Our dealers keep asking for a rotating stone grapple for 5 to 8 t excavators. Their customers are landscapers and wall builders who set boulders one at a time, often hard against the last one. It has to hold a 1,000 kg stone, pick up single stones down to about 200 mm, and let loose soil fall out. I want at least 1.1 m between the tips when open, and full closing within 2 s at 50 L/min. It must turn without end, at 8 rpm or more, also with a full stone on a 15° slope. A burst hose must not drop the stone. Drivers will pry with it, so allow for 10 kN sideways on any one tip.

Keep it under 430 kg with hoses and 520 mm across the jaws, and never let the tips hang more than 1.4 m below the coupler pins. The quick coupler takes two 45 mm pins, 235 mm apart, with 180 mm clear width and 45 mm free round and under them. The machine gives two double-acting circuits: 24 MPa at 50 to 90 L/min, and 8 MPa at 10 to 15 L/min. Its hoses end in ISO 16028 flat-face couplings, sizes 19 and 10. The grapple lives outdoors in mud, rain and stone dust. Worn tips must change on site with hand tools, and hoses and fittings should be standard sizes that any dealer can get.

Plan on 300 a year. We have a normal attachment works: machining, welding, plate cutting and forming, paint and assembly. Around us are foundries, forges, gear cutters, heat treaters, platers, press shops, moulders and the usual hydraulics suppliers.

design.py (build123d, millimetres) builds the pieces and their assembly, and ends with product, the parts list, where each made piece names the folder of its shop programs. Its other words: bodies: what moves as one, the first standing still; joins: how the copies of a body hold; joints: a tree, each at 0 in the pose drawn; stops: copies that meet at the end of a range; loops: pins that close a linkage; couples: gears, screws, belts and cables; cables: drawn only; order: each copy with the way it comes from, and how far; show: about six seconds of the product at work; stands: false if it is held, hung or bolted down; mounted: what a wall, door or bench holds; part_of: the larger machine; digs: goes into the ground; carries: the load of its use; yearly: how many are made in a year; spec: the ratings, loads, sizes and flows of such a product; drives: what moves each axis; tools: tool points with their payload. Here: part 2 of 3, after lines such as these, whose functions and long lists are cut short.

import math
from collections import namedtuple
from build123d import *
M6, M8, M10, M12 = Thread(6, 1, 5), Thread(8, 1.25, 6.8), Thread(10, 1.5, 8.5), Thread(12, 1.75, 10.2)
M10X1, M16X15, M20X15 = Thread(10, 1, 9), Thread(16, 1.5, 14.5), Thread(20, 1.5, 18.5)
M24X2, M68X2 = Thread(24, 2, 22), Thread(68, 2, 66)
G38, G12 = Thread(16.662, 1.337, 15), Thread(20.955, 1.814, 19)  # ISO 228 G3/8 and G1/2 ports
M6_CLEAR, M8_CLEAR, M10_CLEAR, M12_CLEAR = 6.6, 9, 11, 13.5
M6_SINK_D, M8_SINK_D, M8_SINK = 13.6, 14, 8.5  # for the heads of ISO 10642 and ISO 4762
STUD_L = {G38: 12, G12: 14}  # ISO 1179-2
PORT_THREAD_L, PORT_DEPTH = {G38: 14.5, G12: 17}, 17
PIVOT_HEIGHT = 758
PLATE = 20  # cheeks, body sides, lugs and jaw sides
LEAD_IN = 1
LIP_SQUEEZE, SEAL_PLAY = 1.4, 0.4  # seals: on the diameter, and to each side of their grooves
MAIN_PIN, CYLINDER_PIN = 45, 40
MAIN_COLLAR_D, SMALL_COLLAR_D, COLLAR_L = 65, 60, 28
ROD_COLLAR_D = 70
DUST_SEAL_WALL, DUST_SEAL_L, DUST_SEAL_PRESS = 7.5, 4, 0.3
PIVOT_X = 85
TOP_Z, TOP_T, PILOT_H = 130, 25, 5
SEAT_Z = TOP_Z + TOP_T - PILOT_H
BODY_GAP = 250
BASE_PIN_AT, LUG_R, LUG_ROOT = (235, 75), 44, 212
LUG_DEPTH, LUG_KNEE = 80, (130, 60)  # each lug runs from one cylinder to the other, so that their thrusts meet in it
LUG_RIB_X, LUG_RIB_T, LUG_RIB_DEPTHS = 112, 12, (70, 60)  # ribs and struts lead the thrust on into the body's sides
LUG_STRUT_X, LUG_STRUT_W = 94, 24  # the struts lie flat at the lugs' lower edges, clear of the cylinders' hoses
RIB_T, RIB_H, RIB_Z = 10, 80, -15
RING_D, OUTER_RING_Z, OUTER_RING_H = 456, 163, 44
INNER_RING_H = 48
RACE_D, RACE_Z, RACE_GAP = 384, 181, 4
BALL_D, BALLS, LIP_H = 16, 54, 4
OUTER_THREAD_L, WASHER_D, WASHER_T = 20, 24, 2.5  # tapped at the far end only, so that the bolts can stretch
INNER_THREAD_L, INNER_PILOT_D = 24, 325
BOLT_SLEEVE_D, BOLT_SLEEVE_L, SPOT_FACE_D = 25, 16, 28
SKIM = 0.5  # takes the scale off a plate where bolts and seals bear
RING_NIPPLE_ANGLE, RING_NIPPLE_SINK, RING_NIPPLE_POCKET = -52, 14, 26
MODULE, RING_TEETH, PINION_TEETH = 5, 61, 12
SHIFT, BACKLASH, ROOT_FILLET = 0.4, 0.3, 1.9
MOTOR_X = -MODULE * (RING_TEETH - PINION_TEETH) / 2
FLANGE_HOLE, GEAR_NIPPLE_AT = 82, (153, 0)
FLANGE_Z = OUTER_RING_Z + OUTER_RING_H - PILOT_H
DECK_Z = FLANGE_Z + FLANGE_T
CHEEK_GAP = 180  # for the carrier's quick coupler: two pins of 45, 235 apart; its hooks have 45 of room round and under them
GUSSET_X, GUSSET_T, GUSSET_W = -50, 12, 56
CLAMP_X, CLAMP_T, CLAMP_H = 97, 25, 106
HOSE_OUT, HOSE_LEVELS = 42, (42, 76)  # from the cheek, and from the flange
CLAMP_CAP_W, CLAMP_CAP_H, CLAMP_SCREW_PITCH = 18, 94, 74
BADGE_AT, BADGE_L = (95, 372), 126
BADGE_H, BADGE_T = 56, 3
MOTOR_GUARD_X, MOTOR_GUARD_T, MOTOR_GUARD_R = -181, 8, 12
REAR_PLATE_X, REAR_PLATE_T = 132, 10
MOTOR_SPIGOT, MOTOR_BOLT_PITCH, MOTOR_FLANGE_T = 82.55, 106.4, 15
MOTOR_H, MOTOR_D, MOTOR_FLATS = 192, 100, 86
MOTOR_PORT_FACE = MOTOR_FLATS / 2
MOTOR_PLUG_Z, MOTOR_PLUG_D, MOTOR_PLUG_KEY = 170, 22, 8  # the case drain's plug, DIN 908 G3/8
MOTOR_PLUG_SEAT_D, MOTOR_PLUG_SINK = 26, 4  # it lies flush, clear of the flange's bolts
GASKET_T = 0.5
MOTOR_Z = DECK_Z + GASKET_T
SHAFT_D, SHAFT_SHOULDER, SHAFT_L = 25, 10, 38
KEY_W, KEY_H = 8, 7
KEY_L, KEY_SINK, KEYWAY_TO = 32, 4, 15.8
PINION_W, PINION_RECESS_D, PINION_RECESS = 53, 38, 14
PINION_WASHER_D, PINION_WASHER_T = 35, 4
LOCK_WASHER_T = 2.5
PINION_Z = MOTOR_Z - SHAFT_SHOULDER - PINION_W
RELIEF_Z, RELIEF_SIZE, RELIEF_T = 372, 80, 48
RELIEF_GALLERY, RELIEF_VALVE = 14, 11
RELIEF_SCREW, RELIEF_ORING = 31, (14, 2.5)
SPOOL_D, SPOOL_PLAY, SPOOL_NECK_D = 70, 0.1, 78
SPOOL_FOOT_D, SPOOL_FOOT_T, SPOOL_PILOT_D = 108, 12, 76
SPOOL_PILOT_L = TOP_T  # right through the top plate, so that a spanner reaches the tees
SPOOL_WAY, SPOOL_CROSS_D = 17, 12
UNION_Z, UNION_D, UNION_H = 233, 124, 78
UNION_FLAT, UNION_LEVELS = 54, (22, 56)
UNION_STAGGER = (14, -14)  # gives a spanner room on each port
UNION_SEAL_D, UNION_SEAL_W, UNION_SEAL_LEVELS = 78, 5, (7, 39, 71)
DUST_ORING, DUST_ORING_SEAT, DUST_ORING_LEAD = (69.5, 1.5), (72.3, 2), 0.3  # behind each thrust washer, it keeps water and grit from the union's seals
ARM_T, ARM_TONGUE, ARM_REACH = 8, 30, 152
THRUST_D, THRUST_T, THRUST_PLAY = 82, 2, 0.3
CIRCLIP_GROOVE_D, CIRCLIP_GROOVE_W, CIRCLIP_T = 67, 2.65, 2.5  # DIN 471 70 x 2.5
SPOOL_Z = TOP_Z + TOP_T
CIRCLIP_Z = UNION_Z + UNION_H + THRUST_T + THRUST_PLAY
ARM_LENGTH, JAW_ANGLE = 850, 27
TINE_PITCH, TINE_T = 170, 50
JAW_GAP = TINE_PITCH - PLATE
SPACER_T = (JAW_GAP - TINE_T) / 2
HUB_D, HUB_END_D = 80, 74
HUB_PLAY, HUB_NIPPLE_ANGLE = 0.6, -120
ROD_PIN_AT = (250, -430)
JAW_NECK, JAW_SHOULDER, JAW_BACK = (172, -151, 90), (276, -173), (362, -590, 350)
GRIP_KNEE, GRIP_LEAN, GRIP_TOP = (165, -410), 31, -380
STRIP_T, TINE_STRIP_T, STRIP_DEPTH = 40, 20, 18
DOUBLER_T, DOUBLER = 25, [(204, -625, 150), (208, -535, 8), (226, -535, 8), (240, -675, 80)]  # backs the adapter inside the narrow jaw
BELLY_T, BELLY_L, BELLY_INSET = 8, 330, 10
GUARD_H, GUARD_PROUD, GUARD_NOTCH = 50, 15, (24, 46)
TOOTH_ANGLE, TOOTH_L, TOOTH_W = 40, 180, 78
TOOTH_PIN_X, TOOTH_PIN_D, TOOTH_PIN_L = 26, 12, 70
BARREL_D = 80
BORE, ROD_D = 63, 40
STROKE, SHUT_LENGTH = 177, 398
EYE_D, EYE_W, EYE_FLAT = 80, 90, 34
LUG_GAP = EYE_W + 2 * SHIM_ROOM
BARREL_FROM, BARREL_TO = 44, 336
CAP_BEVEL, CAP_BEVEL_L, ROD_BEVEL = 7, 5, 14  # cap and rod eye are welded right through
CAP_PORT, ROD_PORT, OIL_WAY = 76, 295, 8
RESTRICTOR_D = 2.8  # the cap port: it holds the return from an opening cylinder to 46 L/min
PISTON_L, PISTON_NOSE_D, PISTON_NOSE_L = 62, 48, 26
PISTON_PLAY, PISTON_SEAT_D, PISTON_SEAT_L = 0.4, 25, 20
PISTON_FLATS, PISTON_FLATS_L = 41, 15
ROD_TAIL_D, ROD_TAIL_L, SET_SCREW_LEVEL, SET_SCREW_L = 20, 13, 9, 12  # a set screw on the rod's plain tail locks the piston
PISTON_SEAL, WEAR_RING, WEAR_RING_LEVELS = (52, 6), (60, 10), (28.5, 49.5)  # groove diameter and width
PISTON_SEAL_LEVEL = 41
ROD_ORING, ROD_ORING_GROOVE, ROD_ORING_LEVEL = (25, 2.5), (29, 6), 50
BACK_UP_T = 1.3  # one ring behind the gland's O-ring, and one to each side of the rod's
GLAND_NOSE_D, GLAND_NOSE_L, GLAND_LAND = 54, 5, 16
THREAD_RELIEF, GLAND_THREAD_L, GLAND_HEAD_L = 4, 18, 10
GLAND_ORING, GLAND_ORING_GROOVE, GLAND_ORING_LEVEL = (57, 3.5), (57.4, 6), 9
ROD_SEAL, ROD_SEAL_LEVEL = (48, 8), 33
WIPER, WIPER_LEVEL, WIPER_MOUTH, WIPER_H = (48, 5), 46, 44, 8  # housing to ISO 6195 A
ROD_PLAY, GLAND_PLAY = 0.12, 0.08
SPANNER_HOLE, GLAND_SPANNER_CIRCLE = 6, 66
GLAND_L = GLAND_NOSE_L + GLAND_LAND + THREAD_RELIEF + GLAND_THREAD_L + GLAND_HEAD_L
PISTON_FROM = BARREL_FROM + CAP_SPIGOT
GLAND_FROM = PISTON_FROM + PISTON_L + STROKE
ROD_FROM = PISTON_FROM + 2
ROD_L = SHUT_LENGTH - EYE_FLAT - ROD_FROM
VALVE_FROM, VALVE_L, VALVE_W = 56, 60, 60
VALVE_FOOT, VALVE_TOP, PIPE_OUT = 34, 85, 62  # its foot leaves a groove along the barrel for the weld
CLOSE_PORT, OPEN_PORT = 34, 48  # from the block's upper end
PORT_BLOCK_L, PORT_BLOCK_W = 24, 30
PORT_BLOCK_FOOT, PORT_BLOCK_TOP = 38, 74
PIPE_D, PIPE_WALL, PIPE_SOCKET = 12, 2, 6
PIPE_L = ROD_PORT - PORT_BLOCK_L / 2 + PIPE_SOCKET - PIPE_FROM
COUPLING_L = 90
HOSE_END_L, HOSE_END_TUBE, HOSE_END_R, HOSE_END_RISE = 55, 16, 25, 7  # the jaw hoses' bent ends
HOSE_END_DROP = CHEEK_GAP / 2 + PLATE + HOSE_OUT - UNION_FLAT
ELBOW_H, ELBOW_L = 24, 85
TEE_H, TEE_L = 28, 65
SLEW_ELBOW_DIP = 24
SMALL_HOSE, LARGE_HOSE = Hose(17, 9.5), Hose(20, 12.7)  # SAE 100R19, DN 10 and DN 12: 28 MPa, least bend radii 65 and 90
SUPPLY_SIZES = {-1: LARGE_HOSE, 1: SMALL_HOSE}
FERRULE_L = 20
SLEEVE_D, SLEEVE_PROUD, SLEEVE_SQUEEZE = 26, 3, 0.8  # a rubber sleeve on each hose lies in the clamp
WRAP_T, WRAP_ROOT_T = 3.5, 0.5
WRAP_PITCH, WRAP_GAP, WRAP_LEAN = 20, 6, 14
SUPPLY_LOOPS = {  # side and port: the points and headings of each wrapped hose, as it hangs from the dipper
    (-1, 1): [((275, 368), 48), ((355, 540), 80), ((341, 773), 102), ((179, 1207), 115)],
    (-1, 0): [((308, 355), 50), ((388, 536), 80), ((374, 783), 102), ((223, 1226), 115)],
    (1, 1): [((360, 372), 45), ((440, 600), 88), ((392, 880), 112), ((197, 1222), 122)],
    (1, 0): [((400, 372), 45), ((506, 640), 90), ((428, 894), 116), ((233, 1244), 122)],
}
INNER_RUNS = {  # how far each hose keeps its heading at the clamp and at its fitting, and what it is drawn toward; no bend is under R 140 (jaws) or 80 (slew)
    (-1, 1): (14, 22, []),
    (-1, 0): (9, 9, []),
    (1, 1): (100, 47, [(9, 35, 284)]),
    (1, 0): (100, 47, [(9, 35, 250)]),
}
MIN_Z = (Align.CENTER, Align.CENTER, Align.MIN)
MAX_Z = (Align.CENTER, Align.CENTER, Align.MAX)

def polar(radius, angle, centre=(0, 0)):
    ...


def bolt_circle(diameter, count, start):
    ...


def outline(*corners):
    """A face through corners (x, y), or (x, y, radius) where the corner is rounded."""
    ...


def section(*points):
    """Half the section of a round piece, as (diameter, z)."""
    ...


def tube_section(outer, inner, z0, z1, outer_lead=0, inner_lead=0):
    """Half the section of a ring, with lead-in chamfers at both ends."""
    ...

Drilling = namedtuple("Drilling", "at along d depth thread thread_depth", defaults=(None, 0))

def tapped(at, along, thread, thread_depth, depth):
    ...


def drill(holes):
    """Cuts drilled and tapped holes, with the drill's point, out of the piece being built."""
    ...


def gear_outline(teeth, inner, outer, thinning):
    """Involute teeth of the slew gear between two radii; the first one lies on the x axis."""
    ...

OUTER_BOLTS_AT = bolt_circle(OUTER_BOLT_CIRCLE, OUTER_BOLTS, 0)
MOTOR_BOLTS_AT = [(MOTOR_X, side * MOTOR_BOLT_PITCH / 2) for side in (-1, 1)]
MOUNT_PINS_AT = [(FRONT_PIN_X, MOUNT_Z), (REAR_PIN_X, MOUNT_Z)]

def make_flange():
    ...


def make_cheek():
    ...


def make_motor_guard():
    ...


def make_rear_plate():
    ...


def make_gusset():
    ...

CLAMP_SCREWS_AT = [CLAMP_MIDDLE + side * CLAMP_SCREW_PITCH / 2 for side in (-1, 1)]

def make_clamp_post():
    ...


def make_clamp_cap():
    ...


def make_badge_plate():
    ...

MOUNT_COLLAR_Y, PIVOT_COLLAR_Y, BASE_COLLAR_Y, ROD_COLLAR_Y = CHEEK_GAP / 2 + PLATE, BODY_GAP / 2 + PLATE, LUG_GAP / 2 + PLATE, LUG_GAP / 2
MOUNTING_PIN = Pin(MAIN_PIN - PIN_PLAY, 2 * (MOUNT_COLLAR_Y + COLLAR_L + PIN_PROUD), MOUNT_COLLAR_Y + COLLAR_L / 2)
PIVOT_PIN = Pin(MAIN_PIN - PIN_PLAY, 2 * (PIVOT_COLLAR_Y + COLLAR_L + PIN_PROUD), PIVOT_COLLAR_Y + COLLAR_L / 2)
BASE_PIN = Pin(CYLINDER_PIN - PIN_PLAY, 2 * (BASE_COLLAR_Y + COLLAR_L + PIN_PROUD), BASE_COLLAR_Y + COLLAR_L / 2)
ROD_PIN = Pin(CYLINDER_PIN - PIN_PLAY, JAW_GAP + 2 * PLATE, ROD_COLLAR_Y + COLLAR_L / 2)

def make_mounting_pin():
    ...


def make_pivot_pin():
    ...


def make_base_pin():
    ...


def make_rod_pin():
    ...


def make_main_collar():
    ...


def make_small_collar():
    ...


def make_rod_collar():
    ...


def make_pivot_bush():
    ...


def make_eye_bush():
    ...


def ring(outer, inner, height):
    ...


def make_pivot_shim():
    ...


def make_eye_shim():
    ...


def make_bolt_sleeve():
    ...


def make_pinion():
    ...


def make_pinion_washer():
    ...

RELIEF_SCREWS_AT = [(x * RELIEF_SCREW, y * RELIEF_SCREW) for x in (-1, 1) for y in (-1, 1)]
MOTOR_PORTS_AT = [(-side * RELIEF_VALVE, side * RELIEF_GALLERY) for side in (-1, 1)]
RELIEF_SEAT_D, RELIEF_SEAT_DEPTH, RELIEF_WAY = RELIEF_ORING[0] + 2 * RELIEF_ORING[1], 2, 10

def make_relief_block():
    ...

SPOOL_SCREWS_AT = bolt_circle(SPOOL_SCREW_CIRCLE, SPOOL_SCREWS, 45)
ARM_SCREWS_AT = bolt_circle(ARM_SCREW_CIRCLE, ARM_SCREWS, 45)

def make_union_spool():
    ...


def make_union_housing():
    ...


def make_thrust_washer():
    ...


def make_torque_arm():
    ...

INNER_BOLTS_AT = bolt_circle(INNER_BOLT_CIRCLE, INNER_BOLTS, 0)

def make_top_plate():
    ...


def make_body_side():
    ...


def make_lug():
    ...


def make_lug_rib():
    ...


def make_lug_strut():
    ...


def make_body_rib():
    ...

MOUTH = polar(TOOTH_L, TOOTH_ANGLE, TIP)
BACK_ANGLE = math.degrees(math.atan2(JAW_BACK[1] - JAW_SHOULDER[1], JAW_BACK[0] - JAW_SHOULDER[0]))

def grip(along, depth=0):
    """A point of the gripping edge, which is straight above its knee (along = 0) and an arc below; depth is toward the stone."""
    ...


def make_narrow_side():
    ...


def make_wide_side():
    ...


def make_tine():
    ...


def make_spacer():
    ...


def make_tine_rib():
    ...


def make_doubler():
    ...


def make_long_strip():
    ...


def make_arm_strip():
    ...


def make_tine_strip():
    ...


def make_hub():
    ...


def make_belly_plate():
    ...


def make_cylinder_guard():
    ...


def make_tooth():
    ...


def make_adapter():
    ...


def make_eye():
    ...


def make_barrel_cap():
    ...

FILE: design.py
BARREL_L = BARREL_TO - BARREL_FROM
BARREL_THREAD_FROM = BARREL_L - GLAND_THREAD_L
BARREL_RELIEF_FROM = BARREL_THREAD_FROM - THREAD_RELIEF
BARREL_RELIEF_D, BARREL_LEAD = M68X2.d + 0.5, (BORE + 2, 3)
BARREL_HOLES = [Drilling((BARREL_D / 2, 0, port - BARREL_FROM), (-1, 0, 0), size, (BARREL_D - BORE) / 2 + 2) for port, size in ((CAP_PORT, RESTRICTOR_D), (ROD_PORT, OIL_WAY))]


def make_barrel():
    with BuildPart() as barrel:
        revolve(section((BORE, 0), (BARREL_D - 2 * CAP_BEVEL, 0), (BARREL_D, CAP_BEVEL_L), (BARREL_D, BARREL_L - LEAD_IN), (BARREL_D - 2 * LEAD_IN, BARREL_L),
                        (M68X2.d, BARREL_L), (M68X2.d, BARREL_THREAD_FROM), (BARREL_RELIEF_D, BARREL_THREAD_FROM), (BARREL_RELIEF_D, BARREL_RELIEF_FROM),
                        (BARREL_LEAD[0], BARREL_RELIEF_FROM), (BORE, BARREL_RELIEF_FROM - BARREL_LEAD[1])), Axis.Z)
        drill(BARREL_HOLES)
    return barrel.part


ROD_SHOULDER = PISTON_FROM + PISTON_L - ROD_FROM
ROD_SEAT_FROM = ROD_SHOULDER - PISTON_SEAT_L + 1
ROD_RELIEF_D = M24X2.d - 3
ROD_END = [(ROD_TAIL_D - 2 * LEAD_IN, 0), (ROD_TAIL_D, LEAD_IN), (ROD_TAIL_D, ROD_TAIL_L - 2), (M24X2.d, ROD_TAIL_L), (M24X2.d, ROD_SEAT_FROM),
           (PISTON_SEAT_D - 0.05, ROD_SEAT_FROM + 2), (PISTON_SEAT_D - 0.05, ROD_SHOULDER), (ROD_D - ROD_PLAY - 2 * LEAD_IN, ROD_SHOULDER), (ROD_D - ROD_PLAY, ROD_SHOULDER + 4)]


def make_rod():
    with BuildPart() as rod:
        revolve(section((0, 0), *ROD_END, (ROD_D - ROD_PLAY, ROD_L - ROD_BEVEL), (ROD_D - ROD_PLAY - 2 * ROD_BEVEL, ROD_L), (0, ROD_L)), Axis.Z)
        revolve(tube_section(ROD_D, ROD_RELIEF_D, ROD_SEAT_FROM - THREAD_RELIEF, ROD_SEAT_FROM), Axis.Z, mode=Mode.SUBTRACT)
    return rod.part


PISTON_D = BORE - PISTON_PLAY
PISTON_GROOVES = [(PISTON_SEAL[0], PISTON_SEAL_LEVEL, PISTON_SEAL[1]), *[(WEAR_RING[0], level, WEAR_RING[1]) for level in WEAR_RING_LEVELS]]
PISTON_SEAT = [(PISTON_SEAT_D + LEAD_IN, PISTON_L), (PISTON_SEAT_D, PISTON_L - LEAD_IN), (PISTON_SEAT_D, PISTON_L - PISTON_SEAT_L)]
PISTON_HOLES = [tapped((PISTON_NOSE_D / 2, 0, SET_SCREW_LEVEL), (-1, 0, 0), M8, 17, 21)]


def make_piston():
    with BuildPart() as piston:
        revolve(section((M24X2.d, 0), (PISTON_NOSE_D, 0), (PISTON_NOSE_D, PISTON_NOSE_L), (PISTON_D - 2 * LEAD_IN, PISTON_NOSE_L), (PISTON_D, PISTON_NOSE_L + LEAD_IN),
                        (PISTON_D, PISTON_L), *PISTON_SEAT, (M24X2.d, PISTON_L - PISTON_SEAT_L - 0.5)), Axis.Z)
        for diameter, z, width in PISTON_GROOVES:
            revolve(tube_section(BORE, diameter, z, z + width), Axis.Z, mode=Mode.SUBTRACT)
        with Locations((0, 0, ROD_ORING_LEVEL)):
            Cylinder(ROD_ORING_GROOVE[0] / 2, ROD_ORING_GROOVE[1], align=MIN_Z, mode=Mode.SUBTRACT)
        with Locations(*[(0, side * (PISTON_FLATS + PISTON_NOSE_D) / 2) for side in (-1, 1)]):  # flats for a spanner
            Box(PISTON_NOSE_D, PISTON_NOSE_D, PISTON_FLATS_L, align=MIN_Z, mode=Mode.SUBTRACT)
        drill(PISTON_HOLES)
    return piston.part


GLAND_RELIEF_FROM = GLAND_NOSE_L + GLAND_LAND
GLAND_HEAD_FROM = GLAND_L - GLAND_HEAD_L
GLAND_D = BORE - GLAND_PLAY
GLAND_PROFILE = [(GLAND_NOSE_D, 0), (GLAND_NOSE_D, GLAND_NOSE_L), (GLAND_D - 2 * LEAD_IN, GLAND_NOSE_L), (GLAND_D, GLAND_NOSE_L + LEAD_IN),
                 (GLAND_D, GLAND_RELIEF_FROM + THREAD_RELIEF - 1), (M68X2.d, GLAND_RELIEF_FROM + THREAD_RELIEF + 1.5), (M68X2.d, GLAND_HEAD_FROM), (BARREL_D, GLAND_HEAD_FROM)]
GLAND_OUTER_GROOVES = [(GLAND_ORING_GROOVE[0], GLAND_ORING_LEVEL, GLAND_ORING_GROOVE[1]), (M68X2.d - 3, GLAND_HEAD_FROM - THREAD_RELIEF, THREAD_RELIEF)]
GLAND_INNER_GROOVES = [(ROD_SEAL[0], ROD_SEAL_LEVEL, ROD_SEAL[1]), (WIPER[0], WIPER_LEVEL, WIPER[1])]
GLAND_HOLES = [Drilling((*at, GLAND_L), (0, 0, -1), SPANNER_HOLE, 5) for at in bolt_circle(GLAND_SPANNER_CIRCLE, 4, 45)]


def make_gland():
    with BuildPart() as gland:
        revolve(section((ROD_D + 2 * LEAD_IN, 0), *GLAND_PROFILE, (BARREL_D, GLAND_L - LEAD_IN), (BARREL_D - 2 * LEAD_IN, GLAND_L),
                        (WIPER_MOUTH + LEAD_IN, GLAND_L), (WIPER_MOUTH, GLAND_L - LEAD_IN / 2), (WIPER_MOUTH, WIPER_LEVEL), (ROD_D, WIPER_LEVEL), (ROD_D, LEAD_IN)), Axis.Z)
        for diameter, z, width in GLAND_OUTER_GROOVES:
            revolve(tube_section(BARREL_D, diameter, z, z + width), Axis.Z, mode=Mode.SUBTRACT)
        for diameter, z, width in GLAND_INNER_GROOVES:
            with Locations((0, 0, z)):
                Cylinder(diameter / 2, width, align=MIN_Z, mode=Mode.SUBTRACT)
        drill(GLAND_HOLES)
    return gland.part


def saddle_block(foot, top, width, length, holes):
    with BuildPart() as block:
        with BuildSketch():
            with Locations((foot, 0)):
                Rectangle(top - foot, width, align=(Align.MIN, Align.CENTER))
            Circle(BARREL_D / 2, mode=Mode.SUBTRACT)
        extrude(amount=length)
        drill(holes)
    return block.part


# From the cartridge's head down: the way to the piston side, the closing line, and the opening line, which pilots the valve open and goes on to the rod side
CAVITY_D, CAVITY_DEPTH = 16, 42
VALVE_HOLES = [
    tapped((PIPE_OUT, 0, 0), (0, 0, 1), M20X15, 13.5, 23),
    Drilling((PIPE_OUT, 0, 0), (0, 0, 1), CAVITY_D, CAVITY_DEPTH),
    Drilling((PIPE_OUT, 0, VALVE_L), (0, 0, -1), OIL_WAY, VALVE_L - CAVITY_DEPTH),
    Drilling((BARREL_D / 2, 0, CAP_PORT - VALVE_FROM), (1, 0, 0), OIL_WAY, PIPE_OUT - BARREL_D / 2),
    *[tapped((PIPE_OUT, side * VALVE_W / 2, z), (0, -side, 0), G38, PORT_THREAD_L[G38], PORT_DEPTH) for side, z in ((1, CLOSE_PORT), (-1, OPEN_PORT))],
    *[Drilling((PIPE_OUT, side * VALVE_W / 2, z), (0, -side, 0), OIL_WAY, VALVE_W / 2) for side, z in ((1, CLOSE_PORT), (-1, OPEN_PORT))],
]
PORT_BLOCK_HOLES = [Drilling((PIPE_OUT, 0, 0), (0, 0, 1), OIL_WAY, PORT_BLOCK_L / 2 + 2),
                    Drilling((BARREL_D / 2, 0, PORT_BLOCK_L / 2), (1, 0, 0), OIL_WAY, PIPE_OUT - BARREL_D / 2 + 2)]
PIPE_SOCKET_D = PIPE_D + 0.2


def make_valve_block():
    with BuildPart() as block:
        add(saddle_block(VALVE_FOOT, VALVE_TOP, VALVE_W, VALVE_L, VALVE_HOLES))
        with Locations((PIPE_OUT, 0, VALVE_L)):
            Cylinder(PIPE_SOCKET_D / 2, PIPE_SOCKET, align=MAX_Z, mode=Mode.SUBTRACT)
    return block.part


def make_port_block():
    with BuildPart() as block:
        add(saddle_block(PORT_BLOCK_FOOT, PORT_BLOCK_TOP, PORT_BLOCK_W, PORT_BLOCK_L, PORT_BLOCK_HOLES))
        with Locations((PIPE_OUT, 0, 0)):
            Cylinder(PIPE_SOCKET_D / 2, PIPE_SOCKET, align=MIN_Z, mode=Mode.SUBTRACT)
    return block.part


def make_pipe():
    return ring(PIPE_D, PIPE_D - 2 * PIPE_WALL, PIPE_L)


# ---------------------------------------------------------------- bought parts

def raceway(z):
    with Locations((0, 0, z)):
        Torus(RACE_D / 2, BALL_D / 2 + 0.04, mode=Mode.SUBTRACT)


RING_NIPPLE_Z = RACE_Z - OUTER_RING_Z


def make_outer_ring():
    with BuildPart() as outer:
        revolve(tube_section(RING_D, RACE_D + RACE_GAP, 0, OUTER_RING_H, LEAD_IN, LEAD_IN), Axis.Z)
        raceway(RACE_Z - OUTER_RING_Z)
        with Locations(*[(*at, OUTER_RING_H) for at in OUTER_BOLTS_AT]):
            CounterBoreHole(M12.d / 2, M12_CLEAR / 2, OUTER_RING_H - OUTER_THREAD_L)
        with Locations(Plane((*polar(RING_D / 2, RING_NIPPLE_ANGLE), RING_NIPPLE_Z), z_dir=polar(1, RING_NIPPLE_ANGLE))):
            CounterBoreHole(M10X1.d / 2, RING_NIPPLE_POCKET / 2, RING_NIPPLE_SINK, RING_NIPPLE_SINK + 10)
            Hole(2, (RING_D - RACE_D) / 2)
    return outer.part


def make_inner_ring():
    pitch_r = MODULE * RING_TEETH / 2
    with BuildPart() as inner:
        Cylinder((RACE_D - RACE_GAP) / 2, INNER_RING_H, align=MIN_Z)
        gaps = gear_outline(RING_TEETH, pitch_r - MODULE * (0.9 - SHIFT), pitch_r + MODULE * (1.25 + SHIFT), 0)
        extrude(gaps.rotate(Axis.Z, 180), INNER_RING_H, dir=(0, 0, 1), mode=Mode.SUBTRACT)
        Cylinder(INNER_PILOT_D / 2, PILOT_H + 1, align=MIN_Z, mode=Mode.SUBTRACT)
        raceway(RACE_Z - SEAT_Z)
        with Locations(*INNER_BOLTS_AT):
            Cylinder(M12.d / 2, INNER_THREAD_L, align=MIN_Z, mode=Mode.SUBTRACT)
    return inner.part


def make_ball_row():
    with BuildPart() as row:
        revolve(tube_section(RACE_D + 2, RACE_D - 2, -3, 3), Axis.Z)
        with PolarLocations(RACE_D / 2, BALLS):
            Sphere(BALL_D / 2, rotation=(0, 90, 0))
    return row.part


MOTOR_PORT_Z = RELIEF_Z - MOTOR_Z
SHAFT_JOURNAL, SHAFT_INSIDE, KEY_PRESS = 35, 50, 0.03  # keyseat P9


def motor_flange(thickness):
    with BuildSketch() as shape:
        add(outline((0, -MOTOR_BOLT_PITCH / 2 - 22, 14), (MOTOR_D / 2 + 10, 0, 44), (0, MOTOR_BOLT_PITCH / 2 + 22, 14), (-MOTOR_D / 2 - 10, 0, 44)))
        with Locations(*[(0, y) for _, y in MOTOR_BOLTS_AT]):
            Circle(M12_CLEAR / 2, mode=Mode.SUBTRACT)
    extrude(shape.sketch, thickness)


def make_motor_gasket():
    with BuildPart() as gasket:
        motor_flange(GASKET_T)
        Hole(MOTOR_SPIGOT / 2 + 0.2)
    return gasket.part


def make_motor_case():
    with BuildPart() as case:
        motor_flange(MOTOR_FLANGE_T)
        revolve(section((0, -6), (MOTOR_SPIGOT - 2, -6), (MOTOR_SPIGOT - 0.05, -5), (MOTOR_SPIGOT - 0.05, 0), (76, 0), (76, 45), (MOTOR_FLATS, 60), (0, 60)), Axis.Z)
        for z, height, diameter in ((60, 30, MOTOR_D), (90, 26, MOTOR_D - 4), (116, MOTOR_H - 122, MOTOR_D)):  # bearing housing, gear set, valve housing
            with BuildSketch(Plane.XY.offset(z)):
                Circle(diameter / 2)
                Rectangle(MOTOR_FLATS, MOTOR_FLATS, mode=Mode.INTERSECT)
            extrude(amount=height)
        with Locations((0, 0, MOTOR_PORT_Z)):
            Box(MOTOR_PORT_FACE, RELIEF_SIZE, RELIEF_SIZE - 8, align=(Align.MAX, Align.CENTER, Align.CENTER))
        with BuildSketch(Plane.XY.offset(MOTOR_H - 6)):  # heads of the tie bolts
            with PolarLocations(36, 4, 45):
                RegularPolygon(9, 6)
        extrude(amount=6)
        with BuildSketch(Plane.XZ.offset(MOTOR_FLATS / 2)):
            with Locations((0, MOTOR_PLUG_Z)):
                Circle(MOTOR_PLUG_SEAT_D / 2)
                Circle(MOTOR_PLUG_D / 2, mode=Mode.SUBTRACT)
                RegularPolygon(MOTOR_PLUG_KEY / 2, 6, major_radius=False)
        extrude(amount=-MOTOR_PLUG_SINK, mode=Mode.SUBTRACT)
        with Locations((0, 0, SHAFT_INSIDE)):
            Cylinder(SHAFT_JOURNAL / 2 + 0.05, 2 * SHAFT_INSIDE, align=MAX_Z, mode=Mode.SUBTRACT)
        with Locations(Plane((-MOTOR_PORT_FACE, 0, MOTOR_PORT_Z), x_dir=(0, -1, 0), z_dir=(-1, 0, 0))):
            with Locations(*RELIEF_SCREWS_AT):
                Cylinder(M8.d / 2, 16, align=MAX_Z, mode=Mode.SUBTRACT)
            with Locations(*MOTOR_PORTS_AT):
                Cylinder(OIL_WAY / 2, 20, align=MAX_Z, mode=Mode.SUBTRACT)
    return case.part


KEY_Z = -SHAFT_SHOULDER - SHAFT_L / 2


def key_shape(width):
    with BuildSketch(Plane.YZ.offset(SHAFT_D / 2 - KEY_SINK)) as shape:
        with Locations((0, KEY_Z)):
            SlotOverall(KEY_L, width, rotation=90)
    return shape.sketch


def make_motor_shaft():
    end = -SHAFT_SHOULDER - SHAFT_L
    with BuildPart() as shaft:
        revolve(section((M8.d, end), (SHAFT_D - 2, end), (SHAFT_D - 0.02, end + 1), (SHAFT_D - 0.02, -SHAFT_SHOULDER), (SHAFT_JOURNAL, -SHAFT_SHOULDER),
                        (SHAFT_JOURNAL, SHAFT_INSIDE - 0.1), (0, SHAFT_INSIDE - 0.1), (0, end + 20), (M8.d, end + 20)), Axis.Z)
        extrude(key_shape(KEY_W - KEY_PRESS), KEY_H, mode=Mode.SUBTRACT)
    return shaft.part


def make_key():
    with BuildPart() as key:
        extrude(key_shape(KEY_W), KEY_H)
    return key.part


def make_circlip():
    with BuildPart() as clip:
        with BuildSketch():
            with Locations((-1.5, 0)):
                Circle(CIRCLIP_GROOVE_D / 2 + 5)
            with Locations((37, 5.5), (37, -5.5)):
                Circle(4.2)
                Circle(1.5, mode=Mode.SUBTRACT)
            Circle(CIRCLIP_GROOVE_D / 2, mode=Mode.SUBTRACT)
            Rectangle(SPOOL_D, 4, align=(Align.MIN, Align.CENTER), mode=Mode.SUBTRACT)
        extrude(amount=CIRCLIP_T)
    return clip.part


def make_v_ring():
    """Sits on the spool's neck; its lip runs on the flange and keeps dirt and water from the gears."""
    height, neck = UNION_Z - THRUST_T - DECK_Z, SPOOL_NECK_D - LIP_SQUEEZE
    with BuildPart() as v_ring:
        revolve(section((neck, height), (neck + 9, height), (neck + 13, 4), (neck + 8, 3.5), (neck + 15, 0.5), (neck + 14, -1), (neck + 3, 2.2), (neck, 2.2)), Axis.Z)
    return v_ring.part


def split_ring(outer, inner, height, gap):
    with BuildPart() as piece:
        add(ring(outer, inner, height))
        Box(outer, gap, height, align=(Align.MIN, Align.CENTER, Align.MIN), mode=Mode.SUBTRACT)
    return piece.part


def make_wiper():
    """Its lip stands out of the gland, and meets the dirt on the rod first."""
    (groove, width), lip = WIPER, ROD_D - LIP_SQUEEZE
    with BuildPart() as wiper:
        revolve(section((ROD_D + 1, SEAL_PLAY), (groove, SEAL_PLAY), (groove, width - SEAL_PLAY), (WIPER_MOUTH - 0.5, width - SEAL_PLAY),
                        (ROD_D + 1, WIPER_H), (lip, WIPER_H), (ROD_D + 1, WIPER_H / 2)), Axis.Z)
    return wiper.part


def hexagon(across_flats, z, height, plane=Plane.XY):
    with BuildSketch(plane.offset(z)) as shape:
        RegularPolygon(across_flats / 2, 6, major_radius=False)
    extrude(shape.sketch, height)


def cap_screw(d, length):
    with BuildPart() as screw:
        Cylinder(d / 2, length, align=MAX_Z)
        Cylinder({8: 13, 10: 16, 12: 18}[d] / 2, d, align=MIN_Z)
        chamfer(screw.edges().filter_by(GeomType.CIRCLE).group_by(Axis.Z)[0] + screw.edges().group_by(Axis.Z)[-1], d / 20 + 0.2)
        with BuildSketch(Plane.XY.offset(d)):
            RegularPolygon({8: 6, 10: 8, 12: 10}[d] / 2, 6, major_radius=False)
        extrude(amount=-0.55 * d, mode=Mode.SUBTRACT)
    return screw.part


def hex_bolt(d, length):
    across_flats, head = {10: (16, 6.4), 12: (18, 7.5)}[d]
    with BuildPart() as bolt:
        hexagon(across_flats, 0, head)
        revolve(section((0, 0), (across_flats + 4, 0), (across_flats + 4, head - 1.2), (across_flats - 1, head), (0, head)), Axis.Z, mode=Mode.INTERSECT)
        Cylinder(d / 2, length, align=MAX_Z)
        chamfer(bolt.edges().sort_by(Axis.Z)[0], 0.6)
    return bolt.part


def sunk_screw(size, head, length, key):
    """A countersunk screw, or a set screw if its head is no wider than its thread."""
    cone = [(head, 0), (size.d, (size.d - head) / 2)]
    with BuildPart() as screw:
        revolve(section((0, 0), *dict.fromkeys(cone), (size.d, 0.6 - length), (size.d - 1.2, -length), (0, -length)), Axis.Z)
        with BuildSketch():
            RegularPolygon(key / 2, 6, major_radius=False)
        extrude(amount=-0.5 * size.d, mode=Mode.SUBTRACT)
    return screw.part


def make_lock_nut():
    with BuildPart() as nut:
        hexagon(16, 0, 8.4)
        Cylinder(7.5, 11.4, align=MIN_Z)
        Hole(5)
    return nut.part


def o_ring(bore, cord):
    with BuildPart() as seal:
        Torus((bore + cord) / 2, cord / 2)
    return seal.part


NIPPLE_L = 7


def make_grease_nipple():
    with BuildPart() as nipple:
        revolve(section((0, -NIPPLE_L), (M10X1.d, -NIPPLE_L), (M10X1.d, 4), (5, 6), (5, 8), (6.5, 10), (6.5, 11), (4, 13), (0, 13)), Axis.Z)
        hexagon(11, 0, 4)
        Hole(1)
    return nipple.part


def make_tooth_pin():
    with BuildPart() as spring_pin:
        revolve(tube_section(TOOTH_PIN_D + 0.04, TOOTH_PIN_D - 5, -TOOTH_PIN_L / 2, TOOTH_PIN_L / 2, LEAD_IN), Axis.Z)
        Box(TOOTH_PIN_D, 1, TOOTH_PIN_L, align=(Align.MIN, Align.CENTER, Align.CENTER), mode=Mode.SUBTRACT)
    return spring_pin.part


CARTRIDGE_THREAD_L = 10.5


def cartridge(thread, across_flats, stem):
    with BuildPart() as valve:
        revolve(section((0, 0), (thread.d, 0), (thread.d, -CARTRIDGE_THREAD_L), *stem, (0, stem[-1][1])), Axis.Z)
        hexagon(across_flats, 0, 9)
    return valve.part


def make_holding_valve():
    land, outlet = CAVITY_D - 0.1, CAP_PORT - VALVE_FROM
    with BuildPart() as valve:
        add(cartridge(M20X15, 24, [(11, -CARTRIDGE_THREAD_L), (11, -25), (land, -25), (land, -29), (11, -29), (11, -39), (land, -39), (land, -CAVITY_DEPTH)]))
        revolve(section((0, 0), (21, 0), (21, 28), (19, 29), (9, 29), (9, 41), (8, 42), (0, 42)), Axis.Z)  # spring housing and setting screw of its relief
        hexagon(14, 29, 6)
        with Locations((0, 0, -outlet), (0, 0, -CLOSE_PORT)):  # its way for the oil, with the poppet lifted
            Cylinder(3.5, CAVITY_D, rotation=(0, 90, 0), mode=Mode.SUBTRACT)
        with Locations((0, 0, -outlet)):
            Cylinder(4, CLOSE_PORT - outlet, align=MAX_Z, mode=Mode.SUBTRACT)
    return valve.part


def make_relief_valve():
    return cartridge(M16X15, 19, [(8, -CARTRIDGE_THREAD_L), (8, -36), (RELIEF_WAY - 0.1, -36), (RELIEF_WAY - 0.1, -46)])


def make_large_hose_end():
    """A swivel stud, a bent tube and a crimped ferrule, whose mouth looks along x."""
    with BuildLine(Plane.XZ) as route:
        FilletPolyline((0, -STUD_L[G12]), (0, HOSE_END_DROP), (HOSE_END_L, HOSE_END_DROP), radius=HOSE_END_R)
    with BuildPart() as end:
        sweep(Face(Wire.make_circle(HOSE_END_TUBE / 2, Plane.XY.offset(-STUD_L[G12]))), route.line)
        Cylinder(G12.d / 2, STUD_L[G12], align=MAX_Z)
        hexagon(27, 0, 11)
        with Locations(Plane((HOSE_END_L, 0, HOSE_END_DROP), z_dir=(1, 0, 0))):
            Cylinder(13, 28, align=MAX_Z)
            Cylinder(LARGE_HOSE.d / 2, FERRULE_L, align=MAX_Z, mode=Mode.SUBTRACT)
        sweep(Face(Wire.make_circle(LARGE_HOSE.bore / 2 - 0.75, Plane.XY.offset(-STUD_L[G12]))), route.line, mode=Mode.SUBTRACT)
    return end.part


def hose_tail(height, length):
    """A swivel nut and a crimped ferrule along x, for a hose of 3/8 inch."""
    plane = Plane.YZ.shift_origin((0, 0, height))
    with Locations(plane):
        Cylinder(8, length, align=MIN_Z)
        with Locations((0, 0, length)):
            Cylinder(10.5, 28, align=MAX_Z)
    hexagon(22, 18, 15, plane)
    if length > 75:
        hexagon(19, 40, 9, plane)


def oil_way(height, stud, lengths, bore):
    with Locations((0, 0, height)):
        Cylinder(bore / 2, height + stud, align=MAX_Z, mode=Mode.SUBTRACT)
        for length in lengths:
            with Locations((length / 2, 0, 0)):
                Cylinder(OIL_WAY / 2, abs(length), rotation=(0, 90, 0), mode=Mode.SUBTRACT)


def make_elbow():
    with BuildPart() as elbow:
        Cylinder(G38.d / 2, STUD_L[G38], align=MAX_Z)
        hexagon(22, 0, 8)
        Cylinder(8, ELBOW_H, align=MIN_Z)
        with Locations((0, 0, ELBOW_H)):
            Box(20, 19, 20)
        hose_tail(ELBOW_H, ELBOW_L)
        oil_way(ELBOW_H, STUD_L[G38], [ELBOW_L], OIL_WAY + 1)
        with Locations(Plane((ELBOW_L, 0, ELBOW_H), z_dir=(1, 0, 0))):
            Cylinder(SMALL_HOSE.d / 2, FERRULE_L, align=MAX_Z, mode=Mode.SUBTRACT)
    return elbow.part

def make_tee():
    with BuildPart() as tee:
        Cylinder(G12.d / 2, STUD_L[G12], align=MAX_Z)
        hexagon(27, 0, 9)
        Cylinder(10, TEE_H, align=MIN_Z)
        with Locations((0, 0, TEE_H)):
            Box(24, 24, 22)
        hose_tail(TEE_H, TEE_L)
        mirror(about=Plane.YZ)
        oil_way(TEE_H, STUD_L[G12], [-TEE_L, TEE_L], 12)
    return tee.part


def quick_coupling(size, across_flats, nose):
    with BuildPart() as coupling:
        revolve(section((0, 0), (size.d + 6, 0), (size.d + 6, 30), (size.d, 32), (size.d, 55), (nose, 55), (nose, 68), (nose - 3, 70), (nose, 73),
                        (nose, COUPLING_L), (0, COUPLING_L)), Axis.Z)
        hexagon(across_flats, 36, 20)
        with Locations(Plane.XY.reverse()):
            CounterBoreHole(size.bore / 2, size.d / 2, FERRULE_L)
    return coupling.part


def inner_run(side, port):
    """The way of a supply hose from its clamp through the cheek's window, into the ferrule on the union or on the relief block."""
    clamp, (start_reach, end_reach, pulls) = in_clamp(side, port), INNER_RUNS[side, port]
    start, end = Pos(-CLAMP_T - 2 * SLEEVE_PROUD, 0, 0), clamp.inverse() * SUPPLY_MOUTHS[side, port]
    bend = Edge.make_bezier(point(start), point(start, -start_reach), *[point(clamp.inverse() * HEAD, *pull) for pull in pulls], point(end, z=end_reach), point(end))
    return Wire([bend, Edge.make_line(point(end), point(end, z=-FERRULE_L))])


def supply_hose(side, port):
    """A hose from its quick coupling, in a spiral guard, down to the sleeve in its clamp, and bare from there to its fitting."""
    start = Vector(CLAMP_X + CLAMP_T + SLEEVE_PROUD, 0, DECK_Z + HOSE_LEVELS[port])
    spots = [start, *[Vector(x, 0, z) for (x, z), _ in SUPPLY_LOOPS[side, port]]]
    headings = [Vector(1, 0, 0).rotate(Axis.Y, -angle) for angle in (0, *[heading for _, heading in SUPPLY_LOOPS[side, port]])]
    path, size = Edge.make_spline([spot - start for spot in spots], headings), SUPPLY_SIZES[side]

    def hoop(along, diameter, lean=0):
        inside = min(max(along, 0), path.length)
        heading = path.tangent_at(inside / path.length)
        centre = path.position_at(inside / path.length) + heading * (along - inside)
        return Edge.make_circle(diameter / 2, Plane(centre, x_dir=(0, 1, 0), z_dir=heading.rotate(Axis.Y, lean)))

    turns = [WRAP_PITCH * (k + 0.5) for k in range(int(path.length / WRAP_PITCH) - 1)]  # the guard's turns are closed rings
    ends = (-CLAMP_T - 2 * SLEEVE_PROUD, 0, path.length, path.length + FERRULE_L)
    sleeve = [hoop(ends[0], size.d), hoop(ends[0] + 1, SLEEVE_D), hoop(-1, SLEEVE_D), hoop(0, size.d)]
    wrap = [hoop(turn + step, size.d + 2 * wall, WRAP_LEAN) for turn in turns
            for step, wall in ((0, WRAP_ROOT_T), (WRAP_GAP / 2, WRAP_T), (WRAP_PITCH - WRAP_GAP / 2, WRAP_T))]
    hoops = [*sleeve, *wrap, *[hoop(s, size.d) for s in ends[2:]],
             *[hoop(s, size.bore) for s in reversed((*ends[:2], *turns[1::2], *ends[2:]))]]
    with BuildPart() as hose_piece:
        add(Solid(Shell([Face.make_surface_from_curves(hoops[k - 1], edge) for k, edge in enumerate(hoops)])))
        sweep(Face(Wire([hoop(ends[0], size.d)]), [Wire([hoop(ends[0], size.bore)])]), inner_run(side, port))
    return hose_piece.part


# ---------------------------------------------------------------- places

HEAD = Pos(0, 0, PIVOT_HEIGHT)
SIDES = (-1, 1)
HALVES = (HEAD, HEAD * Rot(0, 0, 180))  # the narrow jaw's half of the grapple, and the wide jaw's
UPRIGHT = Rot(90, 0, 0)  # stands a flat plate up, with its z toward -y
FLIP = Rot(180, 0, 0)


def frame(origin, x, z):
    return Location(Plane(origin, x_dir=x, z_dir=z))


def plate_at(y, thickness=PLATE):
    """Stands a plate up with its middle at y."""
    return Pos(0, y + thickness / 2, 0) * UPRIGHT


def across(x, y, z, side, thickness):
    """Stands a plate up across the grapple, with its middle at x and its own x toward that side."""
    return frame((x, y, z), (0, side, 0), (side, 0, 0)) * Pos(0, 0, -thickness / 2)


def outward(place, side, z):
    """On a pin's axis, z from its middle on that side, and facing away from the middle."""
    return place * (Pos(0, 0, z) if side > 0 else FLIP * Pos(0, 0, z))


def point(place, x=0, y=0, z=0):
    return [round(v, 4) for v in (place * Pos(x, y, z)).position]


def way(place, x=0, y=0, z=0):
    return [round(v, 6) for v in ((place * Pos(x, y, z)).position - place.position).normalized()]


def rod_pin_at(angle):
    return Vector(PIVOT_X, 0) + Vector(ROD_PIN_AT).rotate(Axis.Z, angle)


def jaw_angle(length):
    """The jaw's angle at which its cylinder is so long, from pin to pin."""
    crank, arm = Vector(BASE_PIN_AT) - Vector(PIVOT_X, 0), Vector(ROD_PIN_AT)
    between = math.acos((crank.length ** 2 + arm.length ** 2 - length ** 2) / (2 * crank.length * arm.length))
    return math.degrees(math.atan2(crank.Y, crank.X) - between - math.atan2(arm.Y, arm.X))


CYLINDER_LINE = rod_pin_at(JAW_ANGLE) - Vector(BASE_PIN_AT)
EXTENSION = CYLINDER_LINE.length - SHUT_LENGTH
JAW_RANGE = [round(jaw_angle(SHUT_LENGTH + stroke) - JAW_ANGLE, 2) for stroke in (STROKE, 0)]

JAWS = [half * Pos(PIVOT_X, 0, 0) * UPRIGHT * Rot(0, 0, JAW_ANGLE) for half in HALVES]
NARROW, WIDE = JAWS
BARRELS = [half * frame((BASE_PIN_AT[0], 0, BASE_PIN_AT[1]), (-CYLINDER_LINE.Y, 0, CYLINDER_LINE.X), (CYLINDER_LINE.X, 0, CYLINDER_LINE.Y)) for half in HALVES]
RODS = [barrel * Pos(0, 0, EXTENSION) for barrel in BARRELS]
GLANDS = [barrel * Pos(0, 0, GLAND_FROM) for barrel in BARRELS]
PISTONS = [rod * Pos(0, 0, PISTON_FROM) for rod in RODS]
VALVES = [barrel * Pos(0, 0, VALVE_FROM) for barrel in BARRELS]
EYES = [*[barrel * frame((0, 0, 0), (0, 0, 1), (0, 1, 0)) for barrel in BARRELS], *[rod * frame((0, 0, SHUT_LENGTH), (0, 0, -1), (0, -1, 0)) for rod in RODS]]
HUBS = [jaw * Rot(0, 0, HUB_NIPPLE_ANGLE) for jaw in JAWS]

# Each pin's z points to the side with the cross bolt, and its x to the bolt's head
MOUNT_PINS = [HEAD * Pos(x, 0, z) * UPRIGHT * Rot(0, 0, turn) for (x, z), turn in zip(MOUNT_PINS_AT, (90, 0))]
PIVOT_PINS = [HEAD * Pos(-side * PIVOT_X, 0, 0) * UPRIGHT * Rot(0, 0, turn) for side, turn in zip(SIDES, (0, 180))]
BASE_PINS = [HEAD * Pos(-side * BASE_PIN_AT[0], 0, BASE_PIN_AT[1]) * UPRIGHT * Rot(0, 0, turn) for side, turn in zip(SIDES, (0, 180))]
ROD_PINS = [NARROW * Pos(ROD_PIN_AT), WIDE * Pos(ROD_PIN_AT) * FLIP]
MAIN_LOCKS = [*[p * Pos(0, 0, MOUNTING_PIN.lock) for p in MOUNT_PINS], *[p * Pos(0, 0, PIVOT_PIN.lock) for p in PIVOT_PINS]]
BASE_LOCKS = [p * Pos(0, 0, BASE_PIN.lock) for p in BASE_PINS]
ROD_LOCKS = [p * Pos(ROD_COLLAR_D / 2, 0, ROD_PIN.lock) * Rot(0, 90, 0) for p in ROD_PINS]
LOCKS = [*[(p, MAIN_COLLAR_D / 2) for p in MAIN_LOCKS], *[(p, SMALL_COLLAR_D / 2) for p in BASE_LOCKS]]

NARROW_TINES, WIDE_TINES = [side * TINE_PITCH / 2 for side in SIDES], [k * TINE_PITCH for k in (-1, 0, 1)]
TEETH = [jaw * frame((*MOUTH, z), polar(-1, TOOTH_ANGLE), polar(1, TOOTH_ANGLE - 90)) for jaw, tines in zip(JAWS, (NARROW_TINES, WIDE_TINES)) for z in tines]
SPACERS = [side * z - SPACER_T / 2 for side in SIDES for z in ((TINE_T + SPACER_T) / 2, TINE_PITCH - (TINE_T + SPACER_T) / 2)]
BELLIES = [jaw * frame(grip(-BELLY_L, -BELLY_INSET), polar(1, GRIP_LEAN - 90), polar(1, GRIP_LEAN)) for jaw in JAWS]
GUARDS = [jaw * frame(polar(GUARD_PROUD, BACK_ANGLE + 90, JAW_SHOULDER), (0, 0, 1), polar(1, BACK_ANGLE)) for jaw in JAWS]

MOTOR = HEAD * Pos(MOTOR_X, 0, MOTOR_Z)
PINION = HEAD * Pos(MOTOR_X, 0, PINION_Z)
RELIEF = HEAD * frame((MOTOR_X - MOTOR_PORT_FACE, 0, RELIEF_Z), (0, -1, 0), (-1, 0, 0))
SPOOL, UNION = HEAD * Pos(0, 0, SPOOL_Z), HEAD * Pos(0, 0, UNION_Z)
LUG_RIBS = [HEAD * across(end * (LUG_RIB_X + LUG_RIB_T / 2), 0, TOP_Z, side, LUG_RIB_T) for end in SIDES for side in SIDES]
LUG_STRUTS = [HEAD * frame((end * LUG_STRUT_X, 0, TOP_Z - LUG_DEPTH), (0, -end, 0), (0, 0, 1)) for end in SIDES]
INNER_BOLT_SEATS = [HEAD * Pos(*at, TOP_Z + SKIM) * FLIP for at in INNER_BOLTS_AT]
CLAMPS = [HEAD * across(CLAMP_X + CLAMP_T / 2, side * MOUNT_COLLAR_Y, DECK_Z, side, CLAMP_T) for side in SIDES]
CLAMP_SCREWS = [clamp * Pos(HOSE_OUT + CLAMP_CAP_W - M8_SINK, level, CLAMP_T / 2) * Rot(0, 90, 0) for clamp in CLAMPS for level in CLAMP_SCREWS_AT]
GUSSETS = [HEAD * across(GUSSET_X + GUSSET_T / 2, side * MOUNT_COLLAR_Y, DECK_Z, side, GUSSET_T) for side in SIDES]
RING_NIPPLE = HEAD * Rot(0, 0, RING_NIPPLE_ANGLE) * Pos(RING_D / 2 - RING_NIPPLE_SINK, 0, OUTER_RING_Z + RING_NIPPLE_Z) * Rot(0, 90, 0)
NIPPLES = [*[hub * Pos(HUB_D / 2, 0, 0) * Rot(0, 90, 0) for hub in HUBS], *[eye * Pos(0, EYE_D / 2, 0) * Rot(-90, 0, 0) for eye in EYES], RING_NIPPLE,
           HEAD * Pos(*GEAR_NIPPLE_AT, DECK_Z)]


def in_clamp(side, port):
    """Where a supply hose leaves its sleeve toward the carrier."""
    return HEAD * Pos(CLAMP_X + CLAMP_T + SLEEVE_PROUD, side * (MOUNT_COLLAR_Y + HOSE_OUT), DECK_Z + HOSE_LEVELS[port])


def mouth(place, length, height):
    """The mouth of an elbow or a bent hose end, with its z out of the ferrule."""
    return place * Pos(length, 0, height) * Rot(0, 90, 0)


UNION_PORTS = [UNION * frame((x, -UNION_FLAT, level), (1, 0, 0), (0, -1, 0)) * Rot(0, 0, HOSE_END_RISE) for x, level in zip(UNION_STAGGER, UNION_LEVELS)]
CYLINDER_ELBOWS = [valve * frame((PIPE_OUT, side * VALVE_W / 2, z), (0, 0, 1), (0, side, 0)) for valve in VALVES for side, z in ((1, CLOSE_PORT), (-1, OPEN_PORT))]
SLEW_ELBOWS = [RELIEF * frame((-RELIEF_SIZE / 2, side * RELIEF_GALLERY, RELIEF_T / 2), (0, *polar(-1, 90 - SLEW_ELBOW_DIP)), (-1, 0, 0)) for side in SIDES]
RELIEF_VALVES = [RELIEF * frame((side * RELIEF_VALVE, side * RELIEF_SIZE / 2, RELIEF_T / 2), (1, 0, 0), (0, side, 0)) for side in SIDES]
TEES = [SPOOL * Pos(0, side * SPOOL_WAY, -SPOOL_PILOT_L) * FLIP for side in SIDES]


def on_loop(side, spot, heading):
    """A place on a supply hose, with its z along the hose."""
    dx, dz = polar(1, heading)
    return HEAD * frame((spot[0], side * (MOUNT_COLLAR_Y + HOSE_OUT), spot[1]), (0, 1, 0), (dx, 0, dz))


SUPPLY_MOUTHS = {**{(-1, port): mouth(place, HOSE_END_L, HOSE_END_DROP) for port, place in enumerate(UNION_PORTS)},
                 **{(1, port): mouth(place, ELBOW_L, ELBOW_H) for port, place in enumerate(SLEW_ELBOWS)}}
COUPLINGS = [on_loop(side, *stations[-1]) for (side, _), stations in SUPPLY_LOOPS.items()]

if __name__ == "__main__":
    cheek, gusset, badge, main_collar, small_collar = make_cheek(), make_gusset(), make_badge_plate(), make_main_collar(), make_small_collar()
    body_side, lug, narrow_side, wide_side, tine, spacer = make_body_side(), make_lug(), make_narrow_side(), make_wide_side(), make_tine(), make_spacer()
    long_strip, arm_strip, tine_strip, tine_rib = make_long_strip(), make_arm_strip(), make_tine_strip(), make_tine_rib()
    hub, belly, guard, adapter, tooth, tooth_pin = make_hub(), make_belly_plate(), make_cylinder_guard(), make_adapter(), make_tooth(), make_tooth_pin()
    mounting_pin, pivot_pin, base_pin, rod_pin = make_mounting_pin(), make_pivot_pin(), make_base_pin(), make_rod_pin()
    pivot_bush, eye_bush, pivot_shim, eye_shim, thrust_washer = make_pivot_bush(), make_eye_bush(), make_pivot_shim(), make_eye_shim(), make_thrust_washer()
    eye, cap, barrel, rod, piston, gland = make_eye(), make_barrel_cap(), make_barrel(), make_rod(), make_piston(), make_gland()
    valve_block, port_block, pipe, holding_valve, relief_valve = make_valve_block(), make_port_block(), make_pipe(), make_holding_valve(), make_relief_valve()
    pivot_seal, eye_seal = (ring(d + 2 * DUST_SEAL_WALL + DUST_SEAL_PRESS, d - 2, DUST_SEAL_L) for d in (MAIN_PIN, CYLINDER_PIN))
    piston_seal, wear_ring = ring(BORE + LIP_SQUEEZE, PISTON_SEAL[0], PISTON_SEAL[1] - 2 * SEAL_PLAY), split_ring(BORE - 0.06, WEAR_RING[0], WEAR_RING[1] - 0.2, 2)
    rod_seal, wiper = ring(ROD_SEAL[0], ROD_D - LIP_SQUEEZE, ROD_SEAL[1] - 2 * SEAL_PLAY), make_wiper()
    gland_back_up, rod_back_up = split_ring(BORE - 0.06, GLAND_ORING_GROOVE[0], BACK_UP_T, 0.2), split_ring(ROD_ORING_GROOVE[0], PISTON_SEAT_D, BACK_UP_T, 0.2)
    union_seal, ring_seal = ring(UNION_SEAL_D, SPOOL_D - LIP_SQUEEZE, UNION_SEAL_W - 2 * SEAL_PLAY), ring(RACE_D + RACE_GAP, RACE_D - RACE_GAP - LIP_SQUEEZE, LIP_H)
    gland_o_ring, rod_o_ring, port_o_ring, dust_o_ring = o_ring(*GLAND_ORING), o_ring(*ROD_ORING), o_ring(*RELIEF_ORING), o_ring(*DUST_ORING)
    outer_bolt, inner_bolt, motor_bolt = hex_bolt(12, 60), hex_bolt(12, 55), cap_screw(12, 35)
    ring_washer, bolt_sleeve = ring(WASHER_D, M12.d + 1, WASHER_T), make_bolt_sleeve()
    pinion_screw, clamp_screw, spool_screw, relief_screw = cap_screw(8, 20), cap_screw(8, 25), cap_screw(8, 30), cap_screw(8, 60)
    arm_screw, set_screw = sunk_screw(M6, 13.44, 20, 4), sunk_screw(M8, M8.d, SET_SCREW_L, 4)
    lock_bolt, lock_nut, nipple = hex_bolt(10, 80), make_lock_nut(), make_grease_nipple()
    rod_collar, lock_screw = make_rod_collar(), cap_screw(10, 70)
    clamp_post, clamp_cap, lug_rib, lug_strut, doubler = make_clamp_post(), make_clamp_cap(), make_lug_rib(), make_lug_strut(), make_doubler()
    large_end, elbow, tee = make_large_hose_end(), make_elbow(), make_tee()
    large_coupling, small_coupling = quick_coupling(LARGE_HOSE, 36, 29.9), quick_coupling(SMALL_HOSE, 27, 19.7)

    assembly = Compound(children=[
        HEAD * Pos(0, 0, FLANGE_Z) * make_flange(),  # Flange-1
        *[HEAD * plate_at(side * (CHEEK_GAP + PLATE) / 2) * cheek for side in SIDES],  # Cheek
        HEAD * Pos(MOTOR_GUARD_X, 0, DECK_Z) * Rot(0, 0, -90) * make_motor_guard(),  # Motor guard-1
        HEAD * frame((REAR_PLATE_X, 0, DECK_Z), (0, 1, 0), (1, 0, 0)) * make_rear_plate(),  # Rear plate-1
        *[place * gusset for place in GUSSETS],  # Gusset
        *[place * clamp_post for place in CLAMPS],  # Clamp post
        *[place * clamp_cap for place in CLAMPS],  # Clamp cap
        *[place * clamp_screw for place in CLAMP_SCREWS],  # Clamp screw
        *[HEAD * plate_at(side * (MOUNT_COLLAR_Y + BADGE_T / 2), BADGE_T) * Pos(BADGE_AT) * badge for side in SIDES],  # Badge plate
        *[outward(p, side, y) * main_collar for pins, y in ((MOUNT_PINS, MOUNT_COLLAR_Y), (PIVOT_PINS, PIVOT_COLLAR_Y)) for p in pins for side in (1, -1)],  # Main collar
        *[place * mounting_pin for place in MOUNT_PINS],  # Mounting pin
        HEAD * Pos(0, 0, OUTER_RING_Z) * make_outer_ring(),  # Outer ring-1
        HEAD * Pos(0, 0, SEAT_Z) * make_inner_ring(),  # Inner ring-1
        HEAD * Pos(0, 0, RACE_Z) * make_ball_row(),  # Ball row-1
        *[HEAD * Pos(0, 0, z) * ring_seal for z in (OUTER_RING_Z + LEAD_IN, SEAT_Z + INNER_RING_H - LIP_H)],  # Ring seal
        *[HEAD * Pos(*at, DECK_Z) * ring_washer for at in OUTER_BOLTS_AT],  # Ring washer
        *[HEAD * Pos(*at, DECK_Z + WASHER_T) * outer_bolt for at in OUTER_BOLTS_AT],  # Outer ring bolt
        *[place * bolt_sleeve for place in INNER_BOLT_SEATS],  # Bolt sleeve
        *[place * Pos(0, 0, BOLT_SLEEVE_L) * inner_bolt for place in INNER_BOLT_SEATS],  # Inner ring bolt
        MOTOR * Pos(0, 0, -GASKET_T) * make_motor_gasket(),  # Motor gasket-1
        MOTOR * make_motor_case(),  # Motor case-1
        MOTOR * make_motor_shaft(),  # Motor shaft-1
        MOTOR * make_key(),  # Key-1
        PINION * make_pinion(),  # Pinion-1
        PINION * Pos(0, 0, PINION_RECESS - PINION_WASHER_T) * make_pinion_washer(),  # Pinion washer-1
        PINION * Pos(0, 0, PINION_RECESS - PINION_WASHER_T) * FLIP * ring(13.5, 8.7, LOCK_WASHER_T),  # Lock washer-1
        PINION * Pos(0, 0, PINION_RECESS - PINION_WASHER_T - LOCK_WASHER_T) * FLIP * pinion_screw,  # Pinion screw-1
        *[HEAD * Pos(*at, MOTOR_Z + MOTOR_FLANGE_T) * motor_bolt for at in MOTOR_BOLTS_AT],  # Motor bolt
        RELIEF * make_relief_block(),  # Relief block-1
        *[place * relief_valve for place in RELIEF_VALVES],  # Relief valve
        *[RELIEF * Pos(*at, RELIEF_SEAT_DEPTH / 2) * port_o_ring for at in MOTOR_PORTS_AT],  # Port O-ring
        *[RELIEF * Pos(*at, RELIEF_T) * relief_screw for at in RELIEF_SCREWS_AT],  # Relief screw
        SPOOL * make_union_spool(),  # Union spool-1
        *[SPOOL * Pos(*at, SPOOL_FOOT_T) * spool_screw for at in SPOOL_SCREWS_AT],  # Spool screw
        HEAD * Pos(0, 0, DECK_Z) * make_v_ring(),  # V-ring-1
        UNION * make_union_housing(),  # Union housing-1
        *[UNION * Pos(0, 0, level - UNION_SEAL_W / 2 + SEAL_PLAY) * union_seal for level in UNION_SEAL_LEVELS],  # Union seal
        *[UNION * Pos(0, 0, z) * dust_o_ring for z in (DUST_ORING_SEAT[1] / 2, UNION_H - DUST_ORING_SEAT[1] / 2)],  # Dust O-ring
        UNION * Pos(0, 0, UNION_H) * make_torque_arm(),  # Torque arm-1
        *[UNION * Pos(*at, UNION_H + ARM_T) * arm_screw for at in ARM_SCREWS_AT],  # Arm screw
        *[UNION * Pos(0, 0, z) * thrust_washer for z in (-THRUST_T, UNION_H)],  # Thrust washer
        HEAD * Pos(0, 0, CIRCLIP_Z) * make_circlip(),  # Circlip-1
        HEAD * Pos(0, 0, TOP_Z) * make_top_plate(),  # Top plate-1
        *[HEAD * plate_at(side * (BODY_GAP + PLATE) / 2) * body_side for side in SIDES],  # Body side
        HEAD * frame((-RIB_T / 2, 0, RIB_Z), (0, 1, 0), (1, 0, 0)) * make_body_rib(),  # Body rib-1
        *[HEAD * plate_at(side * (LUG_GAP + PLATE) / 2) * lug for side in SIDES],  # Lug
        *[place * lug_rib for place in LUG_RIBS],  # Lug rib
        *[place * lug_strut for place in LUG_STRUTS],  # Lug strut
        *[outward(p, side, BASE_COLLAR_Y) * small_collar for p in BASE_PINS for side in (1, -1)],  # Small collar
        *[outward(p, side, JAW_GAP / 2) * FLIP * rod_collar for p in ROD_PINS for side in (1, -1)],  # Rod collar
        *[place * lock_screw for place in ROD_LOCKS],  # Lock screw
        *[place * pivot_pin for place in PIVOT_PINS],  # Pivot pin
        *[place * base_pin for place in BASE_PINS],  # Base pin
        *[place * rod_pin for place in ROD_PINS],  # Rod pin
        *[place * Pos(radius, 0, 0) * Rot(0, 90, 0) * lock_bolt for place, radius in LOCKS],  # Lock bolt
        *[place * Pos(-radius, 0, 0) * Rot(0, -90, 0) * lock_nut for place, radius in LOCKS],  # Lock nut
        *[NARROW * Pos(0, 0, z - PLATE / 2) * narrow_side for z in NARROW_TINES],  # Narrow side
        *[NARROW * Pos(0, 0, z - STRIP_T / 2) * long_strip for z in NARROW_TINES],  # Long strip
        *[NARROW * Pos(0, 0, side * (JAW_GAP - DOUBLER_T) / 2 - DOUBLER_T / 2) * doubler for side in SIDES],  # Doubler
